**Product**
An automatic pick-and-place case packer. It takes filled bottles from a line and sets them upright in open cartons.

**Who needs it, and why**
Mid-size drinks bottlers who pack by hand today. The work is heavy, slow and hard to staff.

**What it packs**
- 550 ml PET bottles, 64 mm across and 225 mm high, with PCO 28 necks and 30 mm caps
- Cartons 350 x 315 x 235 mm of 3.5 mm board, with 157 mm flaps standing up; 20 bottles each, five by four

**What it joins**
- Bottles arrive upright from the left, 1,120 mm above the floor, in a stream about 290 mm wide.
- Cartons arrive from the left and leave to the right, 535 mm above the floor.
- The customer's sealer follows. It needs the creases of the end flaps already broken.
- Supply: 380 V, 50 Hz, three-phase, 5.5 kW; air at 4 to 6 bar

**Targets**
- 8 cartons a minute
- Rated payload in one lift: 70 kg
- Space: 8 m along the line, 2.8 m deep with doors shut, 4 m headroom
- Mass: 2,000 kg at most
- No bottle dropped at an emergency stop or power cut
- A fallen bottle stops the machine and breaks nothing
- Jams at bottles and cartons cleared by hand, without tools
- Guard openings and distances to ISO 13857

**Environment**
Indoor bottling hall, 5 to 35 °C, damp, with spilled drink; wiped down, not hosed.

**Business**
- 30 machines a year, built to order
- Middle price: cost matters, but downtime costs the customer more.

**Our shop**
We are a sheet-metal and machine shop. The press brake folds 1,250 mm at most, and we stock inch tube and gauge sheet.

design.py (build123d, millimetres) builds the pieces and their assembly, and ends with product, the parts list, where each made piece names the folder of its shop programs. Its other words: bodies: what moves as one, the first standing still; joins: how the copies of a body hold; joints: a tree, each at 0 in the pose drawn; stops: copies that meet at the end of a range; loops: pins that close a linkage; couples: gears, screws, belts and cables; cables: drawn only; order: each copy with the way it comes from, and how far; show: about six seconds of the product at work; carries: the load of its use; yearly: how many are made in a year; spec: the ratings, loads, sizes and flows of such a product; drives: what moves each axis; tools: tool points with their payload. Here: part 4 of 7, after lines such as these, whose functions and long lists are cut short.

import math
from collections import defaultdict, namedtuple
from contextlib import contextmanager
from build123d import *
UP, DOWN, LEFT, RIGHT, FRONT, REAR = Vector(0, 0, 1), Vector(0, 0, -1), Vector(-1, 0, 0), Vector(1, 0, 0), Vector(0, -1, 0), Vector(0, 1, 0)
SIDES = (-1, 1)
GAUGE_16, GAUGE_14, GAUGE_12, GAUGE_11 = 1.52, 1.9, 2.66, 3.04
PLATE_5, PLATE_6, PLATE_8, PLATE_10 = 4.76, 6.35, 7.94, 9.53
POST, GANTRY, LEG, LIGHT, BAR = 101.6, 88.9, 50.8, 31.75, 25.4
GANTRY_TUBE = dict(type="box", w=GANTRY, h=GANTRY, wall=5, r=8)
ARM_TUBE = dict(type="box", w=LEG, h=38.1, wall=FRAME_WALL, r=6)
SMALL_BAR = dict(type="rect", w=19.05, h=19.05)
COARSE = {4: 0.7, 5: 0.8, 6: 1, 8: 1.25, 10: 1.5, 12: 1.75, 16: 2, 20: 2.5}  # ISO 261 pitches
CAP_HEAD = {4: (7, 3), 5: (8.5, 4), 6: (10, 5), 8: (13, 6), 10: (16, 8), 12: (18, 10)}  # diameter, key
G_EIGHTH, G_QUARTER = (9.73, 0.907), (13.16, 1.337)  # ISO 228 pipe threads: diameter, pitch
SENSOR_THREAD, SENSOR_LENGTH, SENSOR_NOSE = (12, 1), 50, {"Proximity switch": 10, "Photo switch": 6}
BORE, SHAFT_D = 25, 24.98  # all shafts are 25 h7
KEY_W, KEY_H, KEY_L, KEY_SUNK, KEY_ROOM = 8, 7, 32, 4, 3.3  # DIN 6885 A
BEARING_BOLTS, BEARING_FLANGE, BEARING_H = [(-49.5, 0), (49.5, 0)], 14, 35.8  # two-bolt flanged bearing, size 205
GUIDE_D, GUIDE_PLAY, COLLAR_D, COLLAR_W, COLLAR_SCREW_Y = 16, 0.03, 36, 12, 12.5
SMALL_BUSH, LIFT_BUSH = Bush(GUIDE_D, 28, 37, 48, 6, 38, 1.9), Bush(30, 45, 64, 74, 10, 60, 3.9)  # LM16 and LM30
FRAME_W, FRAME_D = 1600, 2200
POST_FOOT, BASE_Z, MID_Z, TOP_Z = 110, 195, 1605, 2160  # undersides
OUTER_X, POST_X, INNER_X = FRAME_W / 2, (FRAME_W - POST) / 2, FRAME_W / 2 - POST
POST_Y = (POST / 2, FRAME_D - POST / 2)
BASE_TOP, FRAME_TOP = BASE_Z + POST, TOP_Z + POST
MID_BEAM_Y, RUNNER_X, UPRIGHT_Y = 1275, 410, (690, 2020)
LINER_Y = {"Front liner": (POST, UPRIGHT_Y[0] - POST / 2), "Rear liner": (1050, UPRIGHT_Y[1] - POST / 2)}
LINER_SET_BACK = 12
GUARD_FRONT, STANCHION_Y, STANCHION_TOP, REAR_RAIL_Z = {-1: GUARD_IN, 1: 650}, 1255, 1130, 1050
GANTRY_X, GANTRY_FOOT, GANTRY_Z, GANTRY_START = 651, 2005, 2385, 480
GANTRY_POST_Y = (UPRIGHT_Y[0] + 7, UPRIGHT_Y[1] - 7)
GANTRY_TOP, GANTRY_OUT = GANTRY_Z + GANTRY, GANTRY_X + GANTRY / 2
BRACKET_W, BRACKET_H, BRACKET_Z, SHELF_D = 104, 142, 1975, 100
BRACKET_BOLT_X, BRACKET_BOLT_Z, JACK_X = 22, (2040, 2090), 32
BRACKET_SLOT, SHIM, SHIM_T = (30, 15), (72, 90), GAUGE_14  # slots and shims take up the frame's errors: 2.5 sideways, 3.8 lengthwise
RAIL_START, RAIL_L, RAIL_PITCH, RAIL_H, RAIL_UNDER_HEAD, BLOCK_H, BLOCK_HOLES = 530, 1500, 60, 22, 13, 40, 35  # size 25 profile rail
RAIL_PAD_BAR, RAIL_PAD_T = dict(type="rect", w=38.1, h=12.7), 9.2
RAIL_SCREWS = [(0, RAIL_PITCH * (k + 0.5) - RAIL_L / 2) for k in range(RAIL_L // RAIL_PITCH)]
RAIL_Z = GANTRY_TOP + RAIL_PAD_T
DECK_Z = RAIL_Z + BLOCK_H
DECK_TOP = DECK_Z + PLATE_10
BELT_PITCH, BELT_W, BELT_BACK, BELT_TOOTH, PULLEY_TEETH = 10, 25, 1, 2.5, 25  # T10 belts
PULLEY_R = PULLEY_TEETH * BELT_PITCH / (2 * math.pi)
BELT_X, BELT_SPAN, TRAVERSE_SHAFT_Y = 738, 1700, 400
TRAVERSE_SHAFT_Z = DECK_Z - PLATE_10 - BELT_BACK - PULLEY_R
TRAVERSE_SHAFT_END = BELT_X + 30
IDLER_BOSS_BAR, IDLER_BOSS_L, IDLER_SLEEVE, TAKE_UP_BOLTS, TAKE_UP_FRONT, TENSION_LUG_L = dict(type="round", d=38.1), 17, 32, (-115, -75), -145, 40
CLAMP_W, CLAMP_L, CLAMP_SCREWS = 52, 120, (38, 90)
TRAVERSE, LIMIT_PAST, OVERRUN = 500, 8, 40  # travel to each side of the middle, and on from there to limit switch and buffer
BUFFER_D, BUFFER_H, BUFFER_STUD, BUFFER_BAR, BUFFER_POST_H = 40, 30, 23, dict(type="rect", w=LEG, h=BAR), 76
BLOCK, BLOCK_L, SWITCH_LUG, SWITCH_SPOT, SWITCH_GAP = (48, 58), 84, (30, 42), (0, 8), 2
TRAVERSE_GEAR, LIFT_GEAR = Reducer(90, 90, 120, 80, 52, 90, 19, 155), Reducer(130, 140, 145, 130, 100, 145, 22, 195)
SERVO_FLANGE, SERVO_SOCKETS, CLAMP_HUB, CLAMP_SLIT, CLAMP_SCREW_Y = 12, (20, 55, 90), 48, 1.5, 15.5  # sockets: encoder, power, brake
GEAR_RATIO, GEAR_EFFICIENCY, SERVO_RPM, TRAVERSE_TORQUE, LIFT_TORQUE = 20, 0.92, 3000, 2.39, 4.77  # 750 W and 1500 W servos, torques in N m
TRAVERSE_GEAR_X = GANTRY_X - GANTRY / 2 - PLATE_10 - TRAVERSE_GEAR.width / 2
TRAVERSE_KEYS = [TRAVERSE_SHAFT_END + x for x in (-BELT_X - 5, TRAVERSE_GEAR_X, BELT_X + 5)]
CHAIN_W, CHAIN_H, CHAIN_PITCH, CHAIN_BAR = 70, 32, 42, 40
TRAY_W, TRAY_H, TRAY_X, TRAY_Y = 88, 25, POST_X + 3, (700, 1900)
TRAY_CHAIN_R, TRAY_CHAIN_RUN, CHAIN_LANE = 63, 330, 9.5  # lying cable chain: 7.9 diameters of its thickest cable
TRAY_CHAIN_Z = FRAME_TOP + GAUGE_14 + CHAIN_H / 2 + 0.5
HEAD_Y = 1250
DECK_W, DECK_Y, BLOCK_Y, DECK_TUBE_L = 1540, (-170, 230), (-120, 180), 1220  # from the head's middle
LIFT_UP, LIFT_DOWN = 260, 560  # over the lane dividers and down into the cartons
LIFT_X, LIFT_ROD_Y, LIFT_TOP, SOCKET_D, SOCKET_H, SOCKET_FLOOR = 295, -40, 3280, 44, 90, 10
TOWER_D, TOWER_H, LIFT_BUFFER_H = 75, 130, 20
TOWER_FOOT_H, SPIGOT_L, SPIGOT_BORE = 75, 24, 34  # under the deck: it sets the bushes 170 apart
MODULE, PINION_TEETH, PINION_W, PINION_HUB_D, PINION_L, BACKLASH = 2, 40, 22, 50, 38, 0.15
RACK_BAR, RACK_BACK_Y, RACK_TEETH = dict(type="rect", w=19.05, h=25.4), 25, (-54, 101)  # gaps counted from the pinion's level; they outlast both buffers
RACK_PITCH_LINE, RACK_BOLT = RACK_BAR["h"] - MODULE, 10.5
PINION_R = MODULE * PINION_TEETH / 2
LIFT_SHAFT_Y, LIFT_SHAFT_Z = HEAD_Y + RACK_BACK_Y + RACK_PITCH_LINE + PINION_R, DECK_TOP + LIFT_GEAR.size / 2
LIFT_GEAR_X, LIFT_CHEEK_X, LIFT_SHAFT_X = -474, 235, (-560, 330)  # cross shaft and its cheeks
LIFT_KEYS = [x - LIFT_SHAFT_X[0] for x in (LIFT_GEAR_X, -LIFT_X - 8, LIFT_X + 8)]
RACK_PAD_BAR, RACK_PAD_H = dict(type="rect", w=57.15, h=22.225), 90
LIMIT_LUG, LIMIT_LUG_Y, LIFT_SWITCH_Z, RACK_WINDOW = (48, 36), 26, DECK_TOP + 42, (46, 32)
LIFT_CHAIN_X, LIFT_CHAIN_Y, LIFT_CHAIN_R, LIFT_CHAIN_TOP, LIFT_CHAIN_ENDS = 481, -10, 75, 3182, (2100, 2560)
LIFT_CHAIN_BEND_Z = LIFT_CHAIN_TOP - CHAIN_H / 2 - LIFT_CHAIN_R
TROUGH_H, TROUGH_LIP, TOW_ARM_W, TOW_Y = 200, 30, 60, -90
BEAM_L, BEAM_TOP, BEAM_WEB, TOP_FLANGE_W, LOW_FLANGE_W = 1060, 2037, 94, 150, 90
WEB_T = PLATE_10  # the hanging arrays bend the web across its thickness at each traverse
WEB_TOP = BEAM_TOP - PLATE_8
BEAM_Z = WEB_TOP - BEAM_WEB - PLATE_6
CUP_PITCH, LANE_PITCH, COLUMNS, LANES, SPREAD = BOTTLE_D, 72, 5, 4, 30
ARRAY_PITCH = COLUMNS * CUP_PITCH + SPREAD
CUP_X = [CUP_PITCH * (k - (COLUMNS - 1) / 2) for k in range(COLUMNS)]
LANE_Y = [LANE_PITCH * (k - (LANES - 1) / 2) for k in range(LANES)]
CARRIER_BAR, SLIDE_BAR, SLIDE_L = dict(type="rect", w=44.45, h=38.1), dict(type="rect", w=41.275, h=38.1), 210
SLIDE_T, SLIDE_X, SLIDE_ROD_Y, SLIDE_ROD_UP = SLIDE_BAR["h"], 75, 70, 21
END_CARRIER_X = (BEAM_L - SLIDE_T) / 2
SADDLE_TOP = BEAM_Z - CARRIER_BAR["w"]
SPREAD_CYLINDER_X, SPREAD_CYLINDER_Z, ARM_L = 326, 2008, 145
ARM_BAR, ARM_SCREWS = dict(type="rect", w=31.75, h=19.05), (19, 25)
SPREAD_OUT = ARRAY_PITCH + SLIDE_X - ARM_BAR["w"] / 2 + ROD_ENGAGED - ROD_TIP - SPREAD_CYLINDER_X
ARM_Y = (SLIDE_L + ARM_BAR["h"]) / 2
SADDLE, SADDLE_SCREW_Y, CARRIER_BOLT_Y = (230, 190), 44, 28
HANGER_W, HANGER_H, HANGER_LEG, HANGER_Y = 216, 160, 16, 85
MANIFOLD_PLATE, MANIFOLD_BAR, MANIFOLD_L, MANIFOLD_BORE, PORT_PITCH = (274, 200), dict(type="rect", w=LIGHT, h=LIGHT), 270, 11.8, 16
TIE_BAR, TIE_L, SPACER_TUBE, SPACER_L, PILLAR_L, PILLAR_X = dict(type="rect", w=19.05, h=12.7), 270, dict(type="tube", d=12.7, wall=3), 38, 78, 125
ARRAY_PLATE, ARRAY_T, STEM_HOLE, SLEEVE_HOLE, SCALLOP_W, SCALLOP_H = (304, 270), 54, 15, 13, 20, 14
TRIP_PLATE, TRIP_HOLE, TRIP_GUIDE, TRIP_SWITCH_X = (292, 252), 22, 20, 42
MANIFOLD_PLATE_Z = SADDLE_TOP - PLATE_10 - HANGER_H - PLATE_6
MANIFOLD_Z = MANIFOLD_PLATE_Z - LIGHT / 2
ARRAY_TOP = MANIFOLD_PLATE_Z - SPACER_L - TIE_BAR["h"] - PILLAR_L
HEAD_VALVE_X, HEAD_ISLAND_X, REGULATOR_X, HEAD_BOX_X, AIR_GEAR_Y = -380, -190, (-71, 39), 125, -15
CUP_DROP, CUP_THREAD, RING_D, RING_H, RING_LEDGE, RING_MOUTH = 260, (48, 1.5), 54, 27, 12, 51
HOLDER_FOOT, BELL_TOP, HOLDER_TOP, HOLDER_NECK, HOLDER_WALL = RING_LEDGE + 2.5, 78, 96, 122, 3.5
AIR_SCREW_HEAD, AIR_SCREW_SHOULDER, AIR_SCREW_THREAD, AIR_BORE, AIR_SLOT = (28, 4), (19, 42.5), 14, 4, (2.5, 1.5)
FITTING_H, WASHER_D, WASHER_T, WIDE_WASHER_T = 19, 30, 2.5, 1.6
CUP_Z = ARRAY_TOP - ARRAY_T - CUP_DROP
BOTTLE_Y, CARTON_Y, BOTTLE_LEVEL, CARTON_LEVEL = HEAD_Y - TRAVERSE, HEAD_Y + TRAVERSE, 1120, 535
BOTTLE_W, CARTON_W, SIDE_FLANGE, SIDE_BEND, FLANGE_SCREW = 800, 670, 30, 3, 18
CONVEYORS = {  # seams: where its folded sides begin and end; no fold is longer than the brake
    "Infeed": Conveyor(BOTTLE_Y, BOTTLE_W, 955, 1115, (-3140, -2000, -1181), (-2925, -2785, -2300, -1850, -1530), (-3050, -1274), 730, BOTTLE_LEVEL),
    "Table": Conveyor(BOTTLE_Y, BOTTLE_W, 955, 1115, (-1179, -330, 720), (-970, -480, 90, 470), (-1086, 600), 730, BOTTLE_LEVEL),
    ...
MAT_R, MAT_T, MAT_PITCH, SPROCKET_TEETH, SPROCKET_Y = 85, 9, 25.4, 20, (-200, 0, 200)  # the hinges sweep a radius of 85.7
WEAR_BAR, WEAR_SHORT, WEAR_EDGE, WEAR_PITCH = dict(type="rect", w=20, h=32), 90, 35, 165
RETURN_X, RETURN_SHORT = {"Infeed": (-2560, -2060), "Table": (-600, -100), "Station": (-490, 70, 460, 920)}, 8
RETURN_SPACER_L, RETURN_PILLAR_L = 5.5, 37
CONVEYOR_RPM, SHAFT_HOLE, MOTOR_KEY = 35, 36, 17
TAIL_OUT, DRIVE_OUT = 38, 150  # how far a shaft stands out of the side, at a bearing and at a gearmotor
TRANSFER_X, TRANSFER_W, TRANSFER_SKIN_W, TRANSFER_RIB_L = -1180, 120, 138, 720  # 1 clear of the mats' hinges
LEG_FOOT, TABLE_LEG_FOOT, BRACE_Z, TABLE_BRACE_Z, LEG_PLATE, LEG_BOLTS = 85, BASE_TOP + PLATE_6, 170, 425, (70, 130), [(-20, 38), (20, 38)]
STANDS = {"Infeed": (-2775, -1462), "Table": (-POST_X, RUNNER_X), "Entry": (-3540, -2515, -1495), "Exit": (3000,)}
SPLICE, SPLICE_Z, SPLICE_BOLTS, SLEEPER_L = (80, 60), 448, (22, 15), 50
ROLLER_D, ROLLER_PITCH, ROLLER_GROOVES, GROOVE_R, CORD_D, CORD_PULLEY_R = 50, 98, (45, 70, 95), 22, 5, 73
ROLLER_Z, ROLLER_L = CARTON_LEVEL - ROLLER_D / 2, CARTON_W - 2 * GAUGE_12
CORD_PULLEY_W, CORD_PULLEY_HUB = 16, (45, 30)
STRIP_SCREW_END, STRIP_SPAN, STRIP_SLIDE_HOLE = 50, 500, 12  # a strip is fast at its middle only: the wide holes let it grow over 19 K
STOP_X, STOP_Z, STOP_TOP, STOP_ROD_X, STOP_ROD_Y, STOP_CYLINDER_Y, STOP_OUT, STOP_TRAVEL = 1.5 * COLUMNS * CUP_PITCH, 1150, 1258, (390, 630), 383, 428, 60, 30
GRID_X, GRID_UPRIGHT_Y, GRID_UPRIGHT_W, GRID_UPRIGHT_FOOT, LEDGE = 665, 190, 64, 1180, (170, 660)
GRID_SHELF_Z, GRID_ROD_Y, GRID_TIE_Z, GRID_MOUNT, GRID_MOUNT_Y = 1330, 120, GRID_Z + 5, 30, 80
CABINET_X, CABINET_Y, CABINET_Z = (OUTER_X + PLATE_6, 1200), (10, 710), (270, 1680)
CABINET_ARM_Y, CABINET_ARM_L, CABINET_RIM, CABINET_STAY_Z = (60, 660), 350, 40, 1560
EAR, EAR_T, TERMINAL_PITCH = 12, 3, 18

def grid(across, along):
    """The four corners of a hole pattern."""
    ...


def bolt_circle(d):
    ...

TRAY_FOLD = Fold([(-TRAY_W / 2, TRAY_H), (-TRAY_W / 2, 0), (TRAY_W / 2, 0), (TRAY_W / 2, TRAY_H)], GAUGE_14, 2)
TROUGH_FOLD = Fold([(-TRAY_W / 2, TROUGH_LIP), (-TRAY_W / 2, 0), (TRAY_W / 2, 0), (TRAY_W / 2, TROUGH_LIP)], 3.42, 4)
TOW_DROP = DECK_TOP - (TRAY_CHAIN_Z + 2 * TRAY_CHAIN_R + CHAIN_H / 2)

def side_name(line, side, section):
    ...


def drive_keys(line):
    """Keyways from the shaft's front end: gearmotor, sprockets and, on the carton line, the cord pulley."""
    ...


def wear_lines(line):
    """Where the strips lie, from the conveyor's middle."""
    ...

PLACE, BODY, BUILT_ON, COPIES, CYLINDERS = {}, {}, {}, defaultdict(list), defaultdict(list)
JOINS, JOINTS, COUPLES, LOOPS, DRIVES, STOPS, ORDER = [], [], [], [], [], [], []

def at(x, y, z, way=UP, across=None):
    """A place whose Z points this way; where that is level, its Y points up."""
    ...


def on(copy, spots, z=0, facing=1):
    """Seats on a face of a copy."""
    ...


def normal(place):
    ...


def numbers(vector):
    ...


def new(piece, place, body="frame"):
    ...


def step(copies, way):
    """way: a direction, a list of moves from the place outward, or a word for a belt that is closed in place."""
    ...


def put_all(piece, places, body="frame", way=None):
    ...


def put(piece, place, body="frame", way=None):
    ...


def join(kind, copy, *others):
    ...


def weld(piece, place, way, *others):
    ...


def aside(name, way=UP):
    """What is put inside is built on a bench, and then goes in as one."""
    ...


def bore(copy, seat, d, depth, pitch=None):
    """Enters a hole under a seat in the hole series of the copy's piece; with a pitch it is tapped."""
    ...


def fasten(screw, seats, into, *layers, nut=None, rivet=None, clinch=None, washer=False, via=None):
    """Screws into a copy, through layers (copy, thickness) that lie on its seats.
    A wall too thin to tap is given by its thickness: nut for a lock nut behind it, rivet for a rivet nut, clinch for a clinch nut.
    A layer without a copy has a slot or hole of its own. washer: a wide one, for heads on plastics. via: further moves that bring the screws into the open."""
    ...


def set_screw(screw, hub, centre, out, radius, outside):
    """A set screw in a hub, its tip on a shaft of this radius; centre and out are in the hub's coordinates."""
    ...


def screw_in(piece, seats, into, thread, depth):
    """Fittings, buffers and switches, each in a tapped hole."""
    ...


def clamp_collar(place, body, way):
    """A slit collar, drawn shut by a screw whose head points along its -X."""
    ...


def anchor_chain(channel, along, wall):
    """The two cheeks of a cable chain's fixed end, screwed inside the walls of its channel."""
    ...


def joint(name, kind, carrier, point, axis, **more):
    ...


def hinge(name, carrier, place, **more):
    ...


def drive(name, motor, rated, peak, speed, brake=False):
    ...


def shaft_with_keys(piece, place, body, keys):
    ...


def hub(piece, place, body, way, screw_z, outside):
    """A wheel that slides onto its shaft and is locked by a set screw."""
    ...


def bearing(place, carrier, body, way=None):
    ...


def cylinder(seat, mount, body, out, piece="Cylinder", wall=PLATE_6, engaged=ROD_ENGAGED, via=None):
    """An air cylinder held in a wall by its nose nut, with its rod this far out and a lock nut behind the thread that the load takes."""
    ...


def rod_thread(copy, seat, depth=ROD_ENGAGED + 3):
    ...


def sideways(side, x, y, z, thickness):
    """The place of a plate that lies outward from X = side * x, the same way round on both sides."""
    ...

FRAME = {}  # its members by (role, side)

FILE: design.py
def fit_frame():
    with aside("welded frame"):
        for side in SIDES:
            x, out, hand = side * POST_X, side * RIGHT, "Left" if side < 0 else "Right"
            with aside(f"{hand.lower()} side frame", out):
                front = FRAME["front", side] = put(f"{hand} front post", at(x, POST_Y[0], POST_FOOT))
                base = FRAME["base", side] = weld(f"{hand} base beam", at(x, POST, BASE_Z + POST / 2, REAR), REAR, front)
                mid = FRAME["mid", side] = weld(f"{hand} side beam", at(x, POST, MID_Z + POST / 2, REAR, out), REAR, front)
                uprights = FRAME["uprights", side] = [weld("Side upright", at(x, y, MID_Z + POST, UP, out), UP, mid) for y in UPRIGHT_Y]
                top = FRAME["top", side] = weld("Top side beam", at(x, POST, TOP_Z + POST / 2, REAR, out), UP, front, *uprights)
                rear = FRAME["rear", side] = weld(f"{hand} rear post", at(x, POST_Y[1], POST_FOOT, UP, out), REAR, base, mid, top)
                for post, y in zip((front, rear), POST_Y):
                    weld("Foot plate", at(x, y, POST_FOOT, DOWN), DOWN, post)
                    weld("Post cap", at(x, y, FRAME_TOP), UP, post)
                for liner, span in LINER_Y.items():
                    weld(liner, sideways(side, INNER_X + LINER_SET_BACK, sum(span) / 2, (MID_Z + POST + TOP_Z) / 2, GAUGE_16), -out, mid, top)
                for end, post, y in zip(SIDES, uprights, GANTRY_POST_Y):
                    face = y + end * ((GANTRY + PLATE_10) / 2 + SHIM_T)
                    shelf = FRAME["shelf", side, y] = weld("Bracket shelf", at(side * (INNER_X - BRACKET_W / 2), face + end * (PLATE_10 - SHELF_D) / 2, BRACKET_Z - PLATE_10 * (side == end), side * end * UP, out), -out, post)
                    weld("Gantry bracket", at(side * GANTRY_X, face + side * PLATE_10 / 2, BRACKET_Z, side * FRONT), -out, post, shelf)
                ledge = FRAME["ledge", side] = weld("Grid ledge", at(side * (OUTER_X - 12 - LEDGE[0] / 2), CARTON_Y, MID_Z - PLATE_10), DOWN, mid)
                straps = [weld("Grid upright", at(side * GRID_X, CARTON_Y + end * GRID_UPRIGHT_Y, GRID_UPRIGHT_FOOT, end * REAR), DOWN, ledge) for end in SIDES]
                FRAME["grid shelf", side] = weld("Grid shelf", at(side * GRID_X, CARTON_Y, GRID_SHELF_Z), DOWN * 60, *straps)
                stanchion = FRAME["stanchion", side] = weld("Guard stanchion", at(side * (OUTER_X - LEG / 2), STANCHION_Y, BASE_TOP, UP, out), UP, base)
                weld("Stanchion cap", PLACE[stanchion] * Pos(0, 0, STANCHION_TOP - BASE_TOP), UP, stanchion)
                for end in SIDES:
                    FRAME["sleeper", side, end] = weld("Sleeper", at(x - SLEEPER_L / 2, CARTON_Y + end * (CARTON_W / 2 - FLANGE_SCREW), BASE_TOP + BAR / 2, RIGHT), UP, base)
            if side < 0:
                FRAME["sill"] = weld("Door beam", at(-INNER_X, POST_Y[0], BASE_Z + POST / 2, RIGHT), RIGHT, front)
                FRAME["lintel"] = weld("Door beam", at(INNER_X, POST_Y[0], TOP_Z + POST / 2, LEFT, REAR), RIGHT, front)
                middle = weld("Base cross beam", at(-INNER_X, MID_BEAM_Y, BASE_Z + POST / 2, RIGHT), RIGHT, base)
                back = weld("Base cross beam", at(-INNER_X, POST_Y[1], BASE_Z + POST / 2, RIGHT), RIGHT, rear)
                FRAME["back"] = weld("Rear top beam", at(-INNER_X, POST_Y[1], TOP_Z + POST / 2, RIGHT), RIGHT, rear)
                FRAME["rail"] = weld("Rear rail", at(-INNER_X, POST_Y[1], REAR_RAIL_Z, RIGHT), RIGHT, rear)
        join("weld", front, FRAME["sill"], FRAME["lintel"])
        join("weld", base, middle)
        join("weld", rear, back, FRAME["back"], FRAME["rail"])
        for side, piece in zip(SIDES, ("Left runner", "Right runner")):
            FRAME["runner", side] = weld(piece, at(side * RUNNER_X, POST, BASE_Z + POST / 2, REAR), UP * 120, FRAME["sill"], middle)
        for y, member in zip(CABINET_ARM_Y, (front, base)):
            weld("Cabinet arm", at(OUTER_X, y, CABINET_Z[0] - ARM_TUBE["h"] / 2, RIGHT), RIGHT, member)
        weld("Chain tray", at(TRAY_X, sum(TRAY_Y) / 2, FRAME_TOP, UP, REAR), UP, top)
    for foot in COPIES["Foot plate"]:
        seat = on(foot, [(0, 0)], PLATE_10)[0]
        bore(foot, seat, 20, 15, COARSE[20])
        put("Levelling screw", at(seat.position.X, seat.position.Y, 0), way=DOWN * 70)
        put("Nut M20", seat, way=DOWN * 110)


# ---------------------------------------------------------------- Gantry and traverse
def servo(axis, gear, case, coupling, screw):
    """The servo on its reducer; the reducer's slit hub clamps the motor's shaft."""
    seat, rotor_body = PLACE[case] * Pos(0, 0, gear.neck), BODY[coupling]
    motor = step([new(f"{axis} servo", seat, BODY[case]), new(f"{axis} rotor", seat, rotor_body)], normal(seat) * 45)
    fasten(screw, on(motor[0], bolt_circle(gear.motor_circle)), case, (motor[0], SERVO_FLANGE))
    slit = PLACE[join("clamp", coupling, motor[1])] * at(-CLAMP_SLIT / 2, CLAMP_SCREW_Y, gear.neck - 14, LEFT)
    fasten("Cap screw M5x16", [slit], coupling, (coupling, 5), via=[LEFT * gear.flange])
    for piece in (coupling, case):  # the key reaches the clamp screw through the reducer's neck
        bore(piece, slit * Pos(0, 0, 5 + gear.flange / 2), 9.5, gear.flange / 2)
    hinge(rotor_body, BODY[case], seat)
    return motor


def reducer(axis, gear, place, carrier, way):
    shaft, rotor = f"{axis.lower()} shaft", f"{axis.lower()} rotor"
    unit = [new(f"{axis} reducer", place, carrier), new(f"{axis} reducer output", at(*place.position, LEFT), shaft), new(f"{axis} reducer input", place, rotor)]
    step(unit, way)
    set_screw("Set screw M6x6", unit[1], (0, 0, gear.width / 2 + 8), RIGHT, SHAFT_D / 2, 20)
    COUPLES.append({"follows": rotor, "drive": shaft, "ratio": GEAR_RATIO, "between": [unit[2], unit[1]], "unit": True})
    return unit[0], unit[2]


def servo_drive(name, motor, torque, radius):
    force = 1000 * torque * GEAR_RATIO * GEAR_EFFICIENCY / radius
    drive(name, motor, force, 3 * force, SERVO_RPM / GEAR_RATIO / 60 * 2 * math.pi * radius, brake=True)

def fit_gantry():
    cheeks, beams, lugs = {}, {}, {}
    idler_y, beam_level = TRAVERSE_SHAFT_Y + BELT_SPAN, GANTRY_Z + GANTRY / 2
    for side in SIDES:
        x, out, posts, stops = side * GANTRY_X, side * RIGHT, {}, []
        with aside(f"{'left' if side < 0 else 'right'} gantry", UP * 450):
            beam = beams[side] = put("Gantry beam", at(x, GANTRY_START, beam_level, REAR, out))
            for end, y in zip(SIDES, GANTRY_POST_Y):
                posts[y] = weld("Gantry post", at(x, y, GANTRY_FOOT, UP, end * LEFT), DOWN, beam)
                weld("Gantry cap", at(x, y, GANTRY_FOOT, DOWN), DOWN, posts[y])
            for y, way in ((GANTRY_START, FRONT), (FRAME_D, REAR)):
                weld("Gantry cap", at(x, y, beam_level, way), way, beam)
            pad = weld("Rail pad", at(x, RAIL_START, GANTRY_TOP + RAIL_PAD_T / 2, REAR), UP, beam)
            for end, edge in zip(SIDES, DECK_Y):
                stops.append(weld("Buffer post", at(x, HEAD_Y + edge + end * (TRAVERSE + OVERRUN + BUFFER_H + BUFFER_BAR["h"] / 2), GANTRY_TOP, UP, end * RIGHT), UP, beam))
            cheeks[side] = weld("Bearing cheek", sideways(side, GANTRY_OUT, TRAVERSE_SHAFT_Y, TRAVERSE_SHAFT_Z, PLATE_10), out, beam)
            lugs[side] = weld("Tension lug", at(side * (GANTRY_OUT + SMALL_BAR["w"] / 2), idler_y + TAKE_UP_FRONT - 15, beam_level - side * TENSION_LUG_L / 2, side * UP, out), out, beam)
            if side > 0:
                mount = weld("Reducer cheek", at(TRAVERSE_GEAR_X + TRAVERSE_GEAR.width / 2, TRAVERSE_SHAFT_Y, TRAVERSE_SHAFT_Z, RIGHT), LEFT, beam)
                reach = BLOCK[0] / 2 + SWITCH_GAP + SENSOR_NOSE["Proximity switch"] - PLATE_5  # the limit switches look at the rail blocks' sides, which run past them
                limits = [weld("Switch lug", at(x - reach, HEAD_Y + y + end * (TRAVERSE + BLOCK_L / 2 + LIMIT_PAST), GANTRY_TOP + SWITCH_LUG[1] / 2, LEFT), UP, beam) for end, y in zip(SIDES, BLOCK_Y)]
        for end, (y, post) in zip(SIDES, posts.items()):
            jacks = [at(x + dx * JACK_X, y, BRACKET_Z - PLATE_10, DOWN) for dx in SIDES]
            for seat in jacks:
                bore(FRAME["shelf", side, y], seat, 10, 14, COARSE[10])
            put_all("Nut M10", jacks)
            put_all("Hex bolt M10x50", [at(seat.position.X, y, GANTRY_FOOT - PLATE_6 - 50, DOWN) for seat in jacks], way=DOWN * 55)
            seats = [at(x + dx * BRACKET_BOLT_X, y + end * GANTRY / 2, z, end * REAR) for dx in SIDES for z in BRACKET_BOLT_Z]
            shim = put("Gantry shim", at(x, y + end * GANTRY / 2, sum(BRACKET_BOLT_Z) / 2, end * REAR), way=out * -110)
            put_all("Stem washer", [seat * Pos(0, 0, SHIM_T + PLATE_10) for seat in seats], way=[end * REAR * 10, out * -200])
            fasten("Hex bolt M10x35", seats, post, (shim, SHIM_T), (None, PLATE_10 + WASHER_T), rivet=GANTRY_TUBE["wall"], via=[out * -200])
        rail = new("Profile rail", at(x, RAIL_START + RAIL_L / 2, RAIL_Z))
        _, *runners = step([rail, *[new("Rail block", at(x, HEAD_Y + y, RAIL_Z), "traverse") for y in BLOCK_Y]], UP * 100)
        for half in SIDES:  # with the blocks run over to the other half
            fasten("Cap screw M6x20", on(rail, [(0, y) for _, y in RAIL_SCREWS if SIDES[y > 0] == half]), pad, (None, RAIL_UNDER_HEAD))
            ORDER[-1]["aside"] = {runner: numbers(half * FRONT * 300) for runner in runners}
        for stop in stops:
            rise = DECK_Z + PLATE_10 / 2 - PLACE[stop].position.Z
            screw_in("Buffer", [PLACE[stop] * at(0, -BUFFER_BAR["h"] / 2, rise, FRONT)], stop, (8, COARSE[8]), 28)
    for lug in limits:
        screw_in("Proximity switch", on(lug, [SWITCH_SPOT], PLATE_5), lug, SENSOR_THREAD, 8)
    shaft_place = at(-TRAVERSE_SHAFT_END, TRAVERSE_SHAFT_Y, TRAVERSE_SHAFT_Z, RIGHT)
    housings, pulleys = {}, {}
    with aside("traverse shaft line", UP * 150):
        shaft_with_keys("Traverse shaft", shaft_place, "traverse shaft", TRAVERSE_KEYS[1:2])
        case, coupling = reducer("Traverse", TRAVERSE_GEAR, at(TRAVERSE_GEAR_X, TRAVERSE_SHAFT_Y, TRAVERSE_SHAFT_Z, (FRONT + DOWN).normalized(), RIGHT), "frame", RIGHT * 300)
        motor = servo("Traverse", TRAVERSE_GEAR, case, coupling, "Cap screw M5x20")
        for side, key in zip(SIDES, TRAVERSE_KEYS[::2]):
            housings[side] = bearing(at(side * GANTRY_OUT, TRAVERSE_SHAFT_Y, TRAVERSE_SHAFT_Z, side * LEFT), "frame", "traverse shaft", side * RIGHT * 120)
            put("Key", shaft_place * at(0, SHAFT_D / 2 - KEY_SUNK, key, REAR, UP), "traverse shaft")
            pulleys[side] = hub("Timing pulley", at(side * BELT_X, TRAVERSE_SHAFT_Y, TRAVERSE_SHAFT_Z, side * RIGHT), "traverse shaft", side * RIGHT * 60, 22, 25)
    fasten("Cap screw M8x20", on(mount, grid(TRAVERSE_GEAR.bolts, TRAVERSE_GEAR.bolts)), case, (mount, PLATE_10))
    hinge("traverse shaft", "frame", shaft_place)
    for side in SIDES:
        out, idler_body = side * RIGHT, f"{'left' if side < 0 else 'right'} idler"
        fasten("Hex bolt M10x25", on(housings[side], BEARING_BOLTS), cheeks[side], (housings[side], BEARING_FLANGE))
        with aside(f"{idler_body} slide", out):
            slide = put("Take up plate", sideways(side, GANTRY_OUT, idler_y, TRAVERSE_SHAFT_Z, PLATE_10))
            stub = weld("Idler boss", at(side * (GANTRY_OUT + PLATE_10), idler_y, TRAVERSE_SHAFT_Z, out), out, slide)
        fasten("Hex bolt M10x35", [at(side * GANTRY_OUT, idler_y + y, beam_level, out) for y in TAKE_UP_BOLTS], beams[side], (None, PLATE_10), rivet=GANTRY_TUBE["wall"])
        tension = at(side * (GANTRY_OUT + 7), PLACE[lugs[side]].position.Y - SMALL_BAR["h"] / 2, beam_level, FRONT)
        bore(lugs[side], tension, 8, 22, COARSE[8])
        put("Cap screw M8x35", at(tension.position.X, idler_y + TAKE_UP_FRONT - 35, beam_level, FRONT))
        axle = PLACE[stub] * Pos(0, 0, IDLER_BOSS_L)
        _, idler = step([new("Idler sleeve", axle), new("Idler pulley", at(side * BELT_X, idler_y, TRAVERSE_SHAFT_Z, RIGHT), idler_body)], out)
        fasten("Hex bolt M12x45", [axle], stub, (None, IDLER_SLEEVE))
        belt = put("Timing belt", at(side * BELT_X, TRAVERSE_SHAFT_Y, TRAVERSE_SHAFT_Z, RIGHT), way="wound")  # open-ended, joined in its clamp; drawn endless
        hinge(idler_body, "frame", PLACE[idler])
        COUPLES.append({"follows": idler_body, "drive": "traverse shaft", "between": [idler, pulleys[side]], "belt": belt})
    joint("traverse", "slide", "frame", (0, HEAD_Y, DECK_Z), REAR, range=[-TRAVERSE, TRAVERSE])
    for k, side in enumerate(SIDES, 1):
        COUPLES.append({"follows": "traverse shaft", "drive": "traverse", "ratio": -math.degrees(1 / PULLEY_R), "between": [pulleys[side], f"Belt clamp-{k}"], "belt": f"Timing belt-{k}"})
    servo_drive("traverse", motor, TRAVERSE_TORQUE, PULLEY_R)


# ---------------------------------------------------------------- Carriage and lift
def fit_lift_limits(pad, rack):
    """A switch looks at the rack's side; past each end of the travel a screw's head comes 2 before it."""
    y, past = RACK_BACK_Y + RACK_BOLT, LIMIT_PAST + CAP_HEAD[10][0] / 2
    lug = put("Limit lug", at(-LIFT_X - RACK_PAD_BAR["w"] / 2, HEAD_Y + LIMIT_LUG_Y, LIFT_SWITCH_Z, LEFT), "traverse")
    fasten("Button screw M5x10", on(lug, [(HEAD_Y + LIMIT_LUG_Y - PLACE[pad].position.Y, end * 10) for end in SIDES]), pad, (lug, GAUGE_11))
    screw_in("Proximity switch", on(lug, [(LIMIT_LUG_Y - y, 0)], GAUGE_11), lug, SENSOR_THREAD, 8)
    fasten("Cap screw M10x25", [at(-LIFT_X - RACK_BAR["w"] / 2, HEAD_Y + y, LIFT_SWITCH_Z + rise, LEFT) for rise in (-LIFT_UP - past, LIFT_DOWN + past)], rack)


def fit_carriage():
    with aside("carriage"):
        deck = put("Carriage deck", at(0, HEAD_Y, DECK_Z), "traverse")
        for y in (DECK_Y[0] + LEG / 2, DECK_Y[1] - LEG / 2):
            weld("Carriage tube", at(-DECK_TUBE_L / 2, HEAD_Y + y, DECK_TOP + LEG / 2, RIGHT), UP, deck)
        cheeks = [weld("Lift cheek", sideways(side, LIFT_CHEEK_X, LIFT_SHAFT_Y, LIFT_SHAFT_Z, PLATE_10), UP, deck) for side in SIDES]
        trough = weld("Chain trough", at(LIFT_CHAIN_X, HEAD_Y + LIFT_CHAIN_Y + 2 * LIFT_CHAIN_R + CHAIN_H / 2 + 7, DECK_TOP + TROUGH_H / 2, FRONT, UP), UP, deck)
    for runner in COPIES["Rail block"]:
        fasten("Cap screw M6x16", on(runner, grid(BLOCK_HOLES, BLOCK_HOLES), BLOCK_H), runner, (deck, PLATE_10))
    anchor_chain(trough, LIFT_CHAIN_ENDS[1] + CHAIN_BAR / 2 - PLACE[trough].position.Z, TROUGH_FOLD.thickness)
    anchor_chain("Chain tray-1", HEAD_Y + TOW_Y - sum(TRAY_Y) / 2, TRAY_FOLD.thickness)
    for side in SIDES:
        x, clamp_y, rod_y = side * LIFT_X, HEAD_Y + sum(DECK_Y) / 2, HEAD_Y + LIFT_ROD_Y
        pad = put("Belt pad", at(side * BELT_X, clamp_y, DECK_Z - PLATE_10), "traverse", side * RIGHT * 80)
        clamp = put("Belt clamp", at(side * BELT_X, clamp_y, DECK_Z - PLATE_10 - 2 * BELT_BACK), "traverse", [DOWN * 10, side * RIGHT * 90])
        fasten("Cap screw M6x30", on(pad, grid(*CLAMP_SCREWS)), clamp, (pad, PLATE_10), (deck, PLATE_10))
        tower = put("Bush tower", at(x, rod_y, DECK_TOP), "traverse")
        foot = put("Tower foot", at(x, rod_y, DECK_Z - TOWER_FOOT_H), "traverse", DOWN)
        lower = put("Lift bush", at(x, rod_y, DECK_Z - TOWER_FOOT_H, DOWN), "traverse", DOWN * 60)
        fasten("Cap screw M6x100", on(lower, bolt_circle(LIFT_BUSH.circle), -TOWER_FOOT_H - PLATE_10), tower, (deck, PLATE_10), (foot, TOWER_FOOT_H), (lower, LIFT_BUSH.under_head), via=[DOWN * 400])
        upper = put("Lift bush", at(x, rod_y, DECK_TOP + TOWER_H), "traverse", UP * 60)
        fasten("Cap screw M6x16", on(upper, bolt_circle(LIFT_BUSH.circle)), tower, (upper, LIFT_BUSH.under_head))
        backing = put("Rack pad", at(x, HEAD_Y + RACK_BACK_Y - RACK_PAD_BAR["h"] / 2 - 0.2, DECK_TOP), "traverse")
        fasten("Cap screw M8x25", on(backing, [(-19, 0), (19, 0)], 0, -1), backing, (deck, PLATE_10))
        with aside(f"{'left' if side < 0 else 'right'} mast", UP * 700):
            rod = put("Lift rod", at(x, rod_y, BEAM_TOP + SOCKET_FLOOR), "lift")
            join("press", put("Buffer ring", at(x, rod_y, LIFT_TOP - LIFT_BUFFER_H), "lift"), rod)
            tie = put("Rod tie", at(x, rod_y, LIFT_TOP), "lift")
            fasten("Hex bolt M12x30", [PLACE[tie]], rod, (tie, PLATE_10))
            rack = put("Rack", at(x, HEAD_Y + RACK_BACK_Y + RACK_BAR["h"] / 2, BEAM_TOP), "lift", REAR)
            fasten("Cap screw M10x25", [at(x, HEAD_Y + RACK_BACK_Y + RACK_BOLT, LIFT_TOP)], rack, (tie, PLATE_10))
        join("press", put("Buffer ring", at(x, rod_y, BEAM_TOP + SOCKET_H), "lift", DOWN * 130), rod)  # meets the lower bush before the rack's teeth end
    fit_lift_limits("Rack pad-1", "Rack-1")
    shaft_place = at(LIFT_SHAFT_X[0], LIFT_SHAFT_Y, LIFT_SHAFT_Z, RIGHT)
    with aside("lift shaft line", [REAR * 10, UP * 800]):
        put("Lift shaft", shaft_place, "lift shaft")
        housings = [bearing(at(side * LIFT_CHEEK_X, LIFT_SHAFT_Y, LIFT_SHAFT_Z, side * LEFT), "traverse", "lift shaft", side * RIGHT * 400) for side in SIDES]
        put_all("Key", [shaft_place * at(0, SHAFT_D / 2 - KEY_SUNK, z, REAR, UP) for z in LIFT_KEYS], "lift shaft")
        for side in SIDES:
            hub("Pinion", at(side * (LIFT_X - PINION_W / 2), LIFT_SHAFT_Y, LIFT_SHAFT_Z, side * RIGHT), "lift shaft", side * RIGHT * 300, (PINION_W + PINION_L) / 2, PINION_HUB_D / 2)
        case, coupling = reducer("Lift", LIFT_GEAR, at(LIFT_GEAR_X, LIFT_SHAFT_Y, LIFT_SHAFT_Z), "traverse", LEFT * 170)
    for housing, cheek in zip(housings, cheeks):
        fasten("Hex bolt M10x25", on(housing, BEARING_BOLTS), cheek, (housing, BEARING_FLANGE))
    fasten("Hex bolt M10x25", on(case, grid(LIFT_GEAR.bolts, LIFT_GEAR.bolts), -LIFT_GEAR.size / 2, -1), case, (deck, PLATE_10))
    joint("lift", "slide", "traverse", (0, HEAD_Y, DECK_TOP), UP, range=[-LIFT_DOWN, LIFT_UP], after={"traverse": TRAVERSE})
    hinge("lift shaft", "traverse", shaft_place)
    COUPLES.append({"follows": "lift shaft", "drive": "lift", "ratio": -math.degrees(1 / PINION_R), "between": ["Pinion-1", "Rack-1"]})
    servo_drive("lift", servo("Lift", LIFT_GEAR, case, coupling, "Cap screw M8x25"), LIFT_TORQUE, PINION_R)
    chain = put("Traverse chain", at(TRAY_X, HEAD_Y + TOW_Y + TRAY_CHAIN_RUN - CHAIN_BAR / 2, TRAY_CHAIN_Z + TRAY_CHAIN_R, LEFT, UP), "traverse", "threaded")
    arm = put("Tow arm", at(DECK_W / 2 + 8, HEAD_Y + TOW_Y, DECK_TOP, UP, FRONT), "traverse", RIGHT * 90)
    fasten("Button screw M6x12", on(arm, [(-18, -35), (18, -35)]), deck, (arm, GAUGE_11))
    fasten("Hex bolt M5x8", [at(TRAY_X + 7, HEAD_Y + TOW_Y + end * 11, DECK_TOP - TOW_DROP) for end in SIDES], chain, (arm, GAUGE_11))


# ---------------------------------------------------------------- Head
ARRAY_BODY = {-1: "left spread", 0: "lift", 1: "right spread"}
CUP_TUBES = []  # body, port on the manifold, fitting on the stem


def fit_cups(guide):
    body, centre = BODY[guide], PLACE[guide].position
    mouths = [at(centre.X + x, centre.Y + y, CUP_Z) for y in LANE_Y for x in CUP_X]

    def above(height):
        return [mouth * Pos(0, 0, height) for mouth in mouths]

    top = CUP_DROP + ARRAY_T
    for stem, seat in zip(put_all("Cup stem", above(HOLDER_TOP), body, DOWN * 60), above(top)):
        bore(stem, seat, G_EIGHTH[0], 10, G_EIGHTH[1])
        rod_thread(stem, on(stem, [(0, 0)], 0, -1)[0], AIR_SCREW_THREAD)
    put_all("Stem washer", above(top), body)
    fittings = put_all("Air fitting", above(top + WASHER_T), body)
    put_all("Cup spring", above(HOLDER_TOP), body, DOWN * 170)
    put_all("Cup holder", mouths, body, DOWN)
    for mouth, seat in zip(mouths, above(HOLDER_TOP - HOLDER_WALL)):  # a liner is buttoned onto its screw in the open, and turns with it until the ring goes on
        with aside(f"liner {len(COPIES['Cup liner']) + 1}", DOWN * 110):
            put("Air screw", seat, body)
            put("Cup liner", mouth, body, UP * 100)
    put_all("Cup ring", mouths, body, DOWN)
    return fittings


def fit_array(index, blocks):
    x, body, rows = index * ARRAY_PITCH, ARRAY_BODY[index], grid(2 * PILLAR_X, 2 * LANE_PITCH)
    with aside(f"array {index + 2}", [DOWN * 200, FRONT * 1700]):
        guide = put("Array plate", at(x, HEAD_Y, ARRAY_TOP - ARRAY_T), body)
        put_all("Array sleeve", on(guide, rows), body, UP * 60)  # the screws clamp through these, not through the polyethylene
        pillars = put_all("Array pillar", on(guide, rows, ARRAY_T), body)
        for pillar in pillars:
            bore(guide, PLACE[pillar], SLEEVE_HOLE, ARRAY_T)
            fasten("Cap screw M6x70", on(pillar, [(0, 0)], 0, -1), pillar, (None, ARRAY_T), washer=True)
        fittings = iter(fit_cups(guide))
        join("rests", put("Trip plate", at(x, HEAD_Y, ARRAY_TOP + WASHER_T), body, UP * 90), *COPIES["Stem washer"][-COLUMNS * LANES:])
        bars = put_all("Tie bar", [at(x - TIE_L / 2, HEAD_Y + end * LANE_PITCH, ARRAY_TOP + PILLAR_L + TIE_BAR["h"] / 2, RIGHT) for end in SIDES], body, UP)
        put_all("Tie spacer", [at(x + dx, HEAD_Y + dy, MANIFOLD_PLATE_Z - SPACER_L) for dx, dy in rows], body)
        with aside(f"array {index + 2} top"):
            deck = put("Manifold plate", at(x, HEAD_Y, MANIFOLD_PLATE_Z), body)
            hangers = put_all("Hanger", [at(x, HEAD_Y + end * HANGER_Y + PLATE_10 / 2, MANIFOLD_PLATE_Z + PLATE_6, FRONT) for end in SIDES], body, UP)
            legs = [[(x + side * (HANGER_W - HANGER_LEG) / 2, HEAD_Y + end * HANGER_Y) for side in SIDES] for end in SIDES]
            for hanger, pair in zip(hangers, legs):
                fasten("Cap screw M5x20", [at(*leg, MANIFOLD_PLATE_Z + PLATE_6, DOWN) for leg in pair], hanger, (deck, PLATE_6))
            manifold = put("Manifold", at(x, HEAD_Y - MANIFOLD_L / 2, MANIFOLD_Z, REAR), body, DOWN)
            fasten("Cap screw M5x16", [at(x + end * 10.5, HEAD_Y + end * 64, MANIFOLD_PLATE_Z) for end in SIDES], manifold, (deck, PLATE_6))
            for end, piece in zip(SIDES, ("Port plug", "Exhaust valve")):
                mouth = at(x, HEAD_Y + end * MANIFOLD_L / 2, MANIFOLD_Z, end * REAR)
                bore(manifold, mouth, MANIFOLD_BORE, MANIFOLD_L / 2 + 1)
                screw_in(piece, [mouth], manifold, G_QUARTER, 10)
            ports = {side: [] for side in SIDES}
            for lane, y in enumerate(LANE_Y):
                for column in range(-2, 3):
                    side = SIDES[lane % 2] if column == 0 else SIDES[column > 0]
                    port = at(x + side * LIGHT / 2, HEAD_Y + y + math.copysign(PORT_PITCH, y) * (abs(column) - 1.5), MANIFOLD_Z, side * RIGHT)
                    ports[side].append(port)
                    CUP_TUBES.append((body, port, PLACE[next(fittings)]))
            for side in SIDES:
                screw_in("Air fitting", ports[side], manifold, G_EIGHTH, 11.5)
            screw_in("Photo switch", on(deck, [(TRIP_SWITCH_X, 0)], PLATE_6), deck, SENSOR_THREAD, 9)  # stops the lift before any stem has used 45 of its 75 of travel
            saddle = put("Saddle plate", at(x, HEAD_Y, SADDLE_TOP - PLATE_10), body)
            for hanger, pair in zip(hangers, legs):
                fasten("Cap screw M5x20", [at(*leg, SADDLE_TOP - PLATE_10) for leg in pair], hanger, (saddle, PLATE_10))
        for pillar, (_, dy) in zip(pillars, rows):
            fasten("Cap screw M6x70", on(pillar, [(0, 0)], PILLAR_L), pillar, (bars[dy > 0], TIE_BAR["h"]), (None, SPACER_L), (deck, PLATE_6))
    for seat in blocks:
        fasten("Hex bolt M8x25", [at(PLACE[seat].position.X, HEAD_Y + end * SADDLE_SCREW_Y, SADDLE_TOP, DOWN) for end in SIDES], seat, (saddle, PLATE_10), via=[DOWN * 80, FRONT * 1700])


def bushed_block(name, piece, place, body, way):
    with aside(name, way):
        slider = put(piece, place, body)
        put_all("Ball bush", on(slider, [(end * SLIDE_ROD_Y, SLIDE_ROD_UP) for end in SIDES]), body)
        for end in SIDES:  # the bushes slide into H7 seats; a lightly set screw keeps each one there
            set_screw("Set screw M6x6", slider, (end * SLIDE_ROD_Y, SLIDE_ROD_UP, 0), REAR, SMALL_BUSH.d / 2, SLIDE_BAR["w"] - SLIDE_ROD_UP)
    return slider


def fit_head():
    rod_z, rod_r = SADDLE_TOP + SLIDE_ROD_UP, (GUIDE_D - GUIDE_PLAY) / 2

    def carrier(x, way):
        seat = put("Rod carrier", at(x, HEAD_Y, SADDLE_TOP, RIGHT), "lift", way)
        for end in SIDES:
            fasten("Hex bolt M8x20", [at(x, HEAD_Y + end * CARRIER_BOLT_Y, BEAM_Z)], seat, (low, PLATE_6))
        return seat

    def collars(side, x):
        for end, rod in zip(SIDES, COPIES["Spread rod"]):
            ring = join("clamp", clamp_collar(at(side * x, HEAD_Y + end * SLIDE_ROD_Y, rod_z, side * RIGHT, end * FRONT), "lift", side * RIGHT * 340), rod)
        return ring

    with aside("head", [DOWN * 200, FRONT * 1700]):
        with aside("head beam"):
            top = put("Beam top flange", at(0, HEAD_Y, WEB_TOP), "lift")
            web = weld("Beam web", at(0, HEAD_Y + WEB_T / 2, WEB_TOP - BEAM_WEB / 2, FRONT), DOWN, top)
            low = weld("Beam bottom flange", at(0, HEAD_Y, BEAM_Z), DOWN, web)
            ribs = {side: weld("Cylinder rib", at(side * SPREAD_CYLINDER_X, HEAD_Y, WEB_TOP, side * RIGHT), side * REAR * 90, top, web, low) for side in SIDES}
        blocks = {0: [carrier(side * SLIDE_X, DOWN) for side in SIDES]}
        put_all("Spread rod", [at(-BEAM_L / 2, HEAD_Y + end * SLIDE_ROD_Y, rod_z, RIGHT) for end in SIDES], "lift", RIGHT * 1100)
        for side in SIDES:
            body, out = ARRAY_BODY[side], side * RIGHT
            inner = collars(side, ARRAY_PITCH - SLIDE_X - SLIDE_T / 2 - SPREAD - COLLAR_W)
            blocks[side] = [bushed_block(f"{body} block {k + 1}", "Slide block", at(side * (ARRAY_PITCH + dx * SLIDE_X), HEAD_Y, SADDLE_TOP, RIGHT), body, out * 300) for k, dx in enumerate(SIDES)]
            outer = collars(side, ARRAY_PITCH + SLIDE_X + SLIDE_T / 2)
            end_carrier = carrier(side * END_CARRIER_X, out * 50)
            for end in SIDES:
                set_screw("Set screw M6x10", end_carrier, (end * SLIDE_ROD_Y, SLIDE_ROD_UP, 0), FRONT, rod_r, SLIDE_ROD_UP)
            cylinder(at(side * SPREAD_CYLINDER_X, HEAD_Y + side * ARM_Y, SPREAD_CYLINDER_Z, out), ribs[side], body, SPREAD_OUT, wall=PLATE_10)
            arm_x = side * (ARRAY_PITCH + SLIDE_X)
            for end in sorted({-1, side}):  # the right array's front arm only leads its hose and cable
                arm = put("Spread arm", at(arm_x, HEAD_Y + end * ARM_Y, SADDLE_TOP, UP, end * RIGHT), body, out * 130)
                rod_thread(arm, PLACE[arm] * at(-ARM_BAR["w"] / 2, 0, SPREAD_CYLINDER_Z - SADDLE_TOP, LEFT), 22)
                fasten("Cap screw M6x30", [at(arm_x + dx, HEAD_Y + end * SLIDE_L / 2, rod_z + dz, end * REAR) for dx, dz in grid(*ARM_SCREWS)], blocks[side][1], (arm, ARM_BAR["h"]))
            joint(body, "slide", "lift", (side * ARRAY_PITCH, HEAD_Y, rod_z), out, range=[-SPREAD, 0])
            STOPS.extend([{"joint": body, "at": -SPREAD, "between": [blocks[side][0], inner]}, {"joint": body, "at": 0, "between": [blocks[side][1], outer]}])
        for piece, x in (("Spread valve", HEAD_VALVE_X), ("Grip valves", HEAD_ISLAND_X), *[("Regulator", x) for x in REGULATOR_X], ("Head terminal box", HEAD_BOX_X)):
            unit = put(piece, at(x, HEAD_Y + AIR_GEAR_Y, BEAM_TOP), "lift")
            fasten("Button screw M5x10", on(unit, [(20, -29), (-20, 29)]), top, (unit, EAR_T))
        foot = put("Chain foot", at(LIFT_CHAIN_X, HEAD_Y + LIFT_CHAIN_Y + CHAIN_H / 2, BEAM_TOP, UP, LEFT), "lift")
        fasten("Button screw M6x12", on(foot, [(-20, -28), (20, -28)]), top, (foot, GAUGE_11))
        put_all("Rod socket", [at(side * LIFT_X, HEAD_Y + LIFT_ROD_Y, BEAM_TOP) for side in SIDES], "lift")
    for side, rod, rack in zip(SIDES, COPIES["Lift rod"], COPIES["Rack"]):  # straight up, before the arrays are hung, with the inner slide block run in
        fasten("Hex bolt M12x45", on(rod, [(0, 0)], 0, -1), rod, (None, SOCKET_FLOOR), (top, PLATE_8), via=[DOWN * 200])
        fasten("Hex bolt M10x25", on(rack, [(0, RACK_BOLT - RACK_BAR["h"] / 2)], 0, -1), rack, (top, PLATE_8), via=[DOWN * 200])
        slider = [copy for copy, benches in BUILT_ON.items() if benches[-1] is BUILT_ON[blocks[side][0]][-1]]
        for bolting in ORDER[-2:]:
            bolting["aside"] = dict.fromkeys(slider, numbers(side * LEFT * SPREAD))
    for index, pair in blocks.items():
        fit_array(index, pair)
    chain = put("Lift chain", at(LIFT_CHAIN_X, HEAD_Y + LIFT_CHAIN_Y + LIFT_CHAIN_R, LIFT_CHAIN_BEND_Z, RIGHT), "lift", UP * 700)
    fasten("Hex bolt M5x8", [at(LIFT_CHAIN_X + side * 18, PLACE[foot].position.Y, LIFT_CHAIN_ENDS[0] + CHAIN_BAR / 2, REAR) for side in SIDES], chain, (foot, GAUGE_11))


# ---------------------------------------------------------------- Conveyors
def beside(line, side, x, z):
    """A seat on the outside of a conveyor."""
    return at(x, CONVEYORS[line].y + side * CONVEYORS[line].width / 2, z, side * REAR)


def side_at(line, side, x):
    return side_name(line, side, sum(x > seam for seam in CONVEYORS[line].seams[1:-1])) + "-1"


def bolt_to_side(line, side, seats, copy, thickness, screw="Hex bolt M8x20"):
    fasten(screw, seats, side_at(line, side, seats[0].position.X), (copy, thickness), nut=GAUGE_12)


def bottle_line(x):
    return "Infeed" if x < TRANSFER_X else "Table"


def fit_side(line, side):
    conveyor, sections = CONVEYORS[line], []
    with aside(side_name(line, side, 0)[:-2].lower(), side * REAR * 80):
        for k, ends in enumerate(zip(conveyor.seams, conveyor.seams[1:])):
            section = put(side_name(line, side, k), at(sum(ends) / 2, conveyor.y + side * conveyor.width / 2, conveyor.low, UP, side * LEFT), way=RIGHT)
            sections.append(join("weld", section, *sections[-1:]))
        for end, x in zip(SIDES, STOP_ROD_X) if line == "Table" else ():
            place = at(x + (end + side) * PLATE_6 / 2, BOTTLE_Y + side * STOP_ROD_Y, STOP_Z, side * LEFT)
            FRAME["stop lug", side, end] = weld("Cylinder lug" if end < 0 else "Rod lug", place, UP, sections[-1])


def fit_stands(line):
    conveyor, on_frame, bottles = CONVEYORS[line], line == "Table", CONVEYORS[line].y == BOTTLE_Y
    foot, reach = TABLE_LEG_FOOT if on_frame else LEG_FOOT, conveyor.width / 2 + PLATE_5
    for k, x in enumerate(STANDS.get(line, ())):
        plates, soles, brace = {}, [], []
        with aside(f"{line.lower()} stand {k + 1}", DOWN * 80):
            for side in SIDES:
                y = conveyor.y + side * (reach + LEG / 2)
                leg = join("weld", put(f"{line} leg" if bottles else "Roller leg", at(x, y, foot), way=side * REAR), *brace)
                soles.append(weld("Table sole" if on_frame else "Leg sole", at(x, y, foot, DOWN), DOWN, leg))
                weld("Leg cap", at(x, y, conveyor.low), UP, leg)
                plates[side] = weld("Leg plate", beside(line, side, x, conveyor.low), side * FRONT, leg)
                if side < 0:
                    brace = [weld("Bottle brace" if bottles else "Carton brace", at(x, conveyor.y - reach, TABLE_BRACE_Z if on_frame else BRACE_Z, REAR), REAR, leg)]
        for side, sole in zip(SIDES, soles):
            bolt_to_side(line, side, on(plates[side], LEG_BOLTS), plates[side], PLATE_5)
            if not on_frame:
                bore(sole, on(sole, [(0, 0)], PLATE_6)[0], 16, 11, COARSE[16])
                put("Nut M16", on(sole, [(0, 0)], PLATE_6)[0])
                step([new(piece, at(x, PLACE[sole].position.Y, 0)) for piece in ("Foot stud", "Foot base")], DOWN * 80)


def fit_return_shoes(line, shoes):
    """They hang under the bottle line's lower flanges, and stand on the station's."""
    conveyor = CONVEYORS[line]
    for shoe, x in zip(shoes, RETURN_X[line]):
        for side in SIDES:
            y, flange = conveyor.y + side * (conveyor.width / 2 - FLANGE_SCREW), side_at(line, side, x)
            if line == "Station":
                pillar = put("Return pillar", at(x, y, conveyor.low + GAUGE_12), way=side * FRONT)
                fasten("Button screw M6x12", on(pillar, [(0, 0)], 0, -1), pillar, (flange, GAUGE_12))
                fasten("Button screw M6x12", on(pillar, [(0, 0)], RETURN_PILLAR_L), pillar, (shoe, GAUGE_12))
            else:
                spacer = put("Return spacer", at(x, y, conveyor.low, DOWN), way=side * REAR)
                fasten("Button screw M6x25", [PLACE[spacer]], flange, (None, RETURN_SPACER_L), (shoe, GAUGE_12), nut=GAUGE_12)

def fit_mat_conveyor(line, motor, worm, torque, way=UP):
    conveyor, name = CONVEYORS[line], line.lower()
    family, front, z = "Bottle" if conveyor.y == BOTTLE_Y else "Carton", conveyor.y - conveyor.width / 2, conveyor.level - MAT_R
    bar_top, (tail_x, drive_x), sprockets = conveyor.level - MAT_T - WEAR_BAR["h"], conveyor.shafts, []
    with aside(f"{name} conveyor", way):
        fit_side(line, -1)
        seat = beside(line, -1, drive_x, z)
        gearmotor = step([new(motor, seat), new(f"{motor} output", seat, f"{name} drive")], FRONT)
        fasten("Cap screw M8x16", on(gearmotor[0], grid(worm.bolts, worm.bolts), 0, -1), gearmotor[0], (side_at(line, -1, drive_x), GAUGE_12))
        bars = put_all(f"{family} cross bar", [at(x, front + GAUGE_12, bar_top - BAR / 2, REAR) for x in conveyor.bars])
        for role, x, out, keys in (("tail", tail_x, TAIL_OUT, []), ("drive", drive_x, DRIVE_OUT, drive_keys(line))):
            body = f"{name} {role}"
            with aside(f"{body} shaft", REAR * (out + 40)):
                shaft_with_keys(f"{family} {role} shaft", at(x, front - out, z, REAR), body, keys)
                wheels = [hub("Sprocket", at(x, conveyor.y + y, z, REAR), body, REAR * 700, 15, 25) for y in SPROCKET_Y]
                if body == "station drive":
                    cord_pulley(x, z, body, FRONT * 250)
            sprockets.append(wheels[1])
            hinge(body, "frame", at(x, conveyor.y, z, REAR))
        set_screw("Set screw M6x6", gearmotor[1], (0, 0, worm.stand_off + worm.width + 9), RIGHT, SHAFT_D / 2, 20)
        shoe_top = conveyor.low + (RETURN_PILLAR_L + 2 * GAUGE_12 if line == "Station" else -RETURN_SPACER_L)
        shoes = put_all(f"{family} return shoe", [at(x, conveyor.y, shoe_top, UP, REAR) for x in RETURN_X[line]], way=REAR)
        fit_side(line, 1)
        fit_return_shoes(line, shoes)
        for side in SIDES:
            for x in conveyor.shafts:
                bore(side_at(line, side, x), beside(line, side, x, z), SHAFT_HOLE, GAUGE_12)
            for bar, x in zip(bars, conveyor.bars):
                fasten("Button screw M8x16", [beside(line, side, x, bar_top - BAR / 2) * Pos(0, 0, -GAUGE_12)], bar, (side_at(line, side, x), GAUGE_12))
        for side, role, x in ((-1, "tail", tail_x), (1, "tail", tail_x), (1, "drive", drive_x)):
            housing = bearing(beside(line, side, x, z), "frame", f"{name} {role}")
            bolt_to_side(line, side, on(housing, BEARING_BOLTS), housing, BEARING_FLANGE, "Hex bolt M10x35")
        for y in wear_lines(line):
            strip = put(f"{line} wear strip", at(tail_x + WEAR_SHORT, conveyor.y + y, bar_top + WEAR_BAR["h"] / 2, RIGHT), way=UP * 60)
            seats = [at(x, conveyor.y + y, bar_top, DOWN) for x in conveyor.bars]
            fasten("Cap screw M6x40", seats, strip, (None, BAR), washer=True)
            for bar, seat in zip(bars, seats):  # the wide holes let the longest strip grow or shrink over 16 K
                bore(bar, seat * Pos(0, 0, BAR), STRIP_SLIDE_HOLE, BAR)
        fit_stands(line)
    COUPLES.append({"follows": f"{name} tail", "drive": f"{name} drive", "between": sprockets, "belt": f"{line} mat-1"})
    drive(f"{name} drive", gearmotor, torque, 2 * torque, CONVEYOR_RPM * 6)


def close_mats():
    """Each mat is drawn round its sprockets last, and closed with a hinge pin."""
    for line, conveyor in CONVEYORS.items():
        if conveyor.mat:
            put(f"{line} mat", at(sum(conveyor.shafts) / 2, conveyor.y, conveyor.level - MAT_R, REAR), way="wound")


def cord_pulley(x, z, body, way):
    return hub("Cord pulley", at(x, CARTON_Y - ROLLER_L / 2 + ROLLER_GROOVES[0] - CORD_PULLEY_W / 2, z, REAR), body, way, (CORD_PULLEY_W + CORD_PULLEY_HUB[1]) / 2, CORD_PULLEY_HUB[0] / 2)
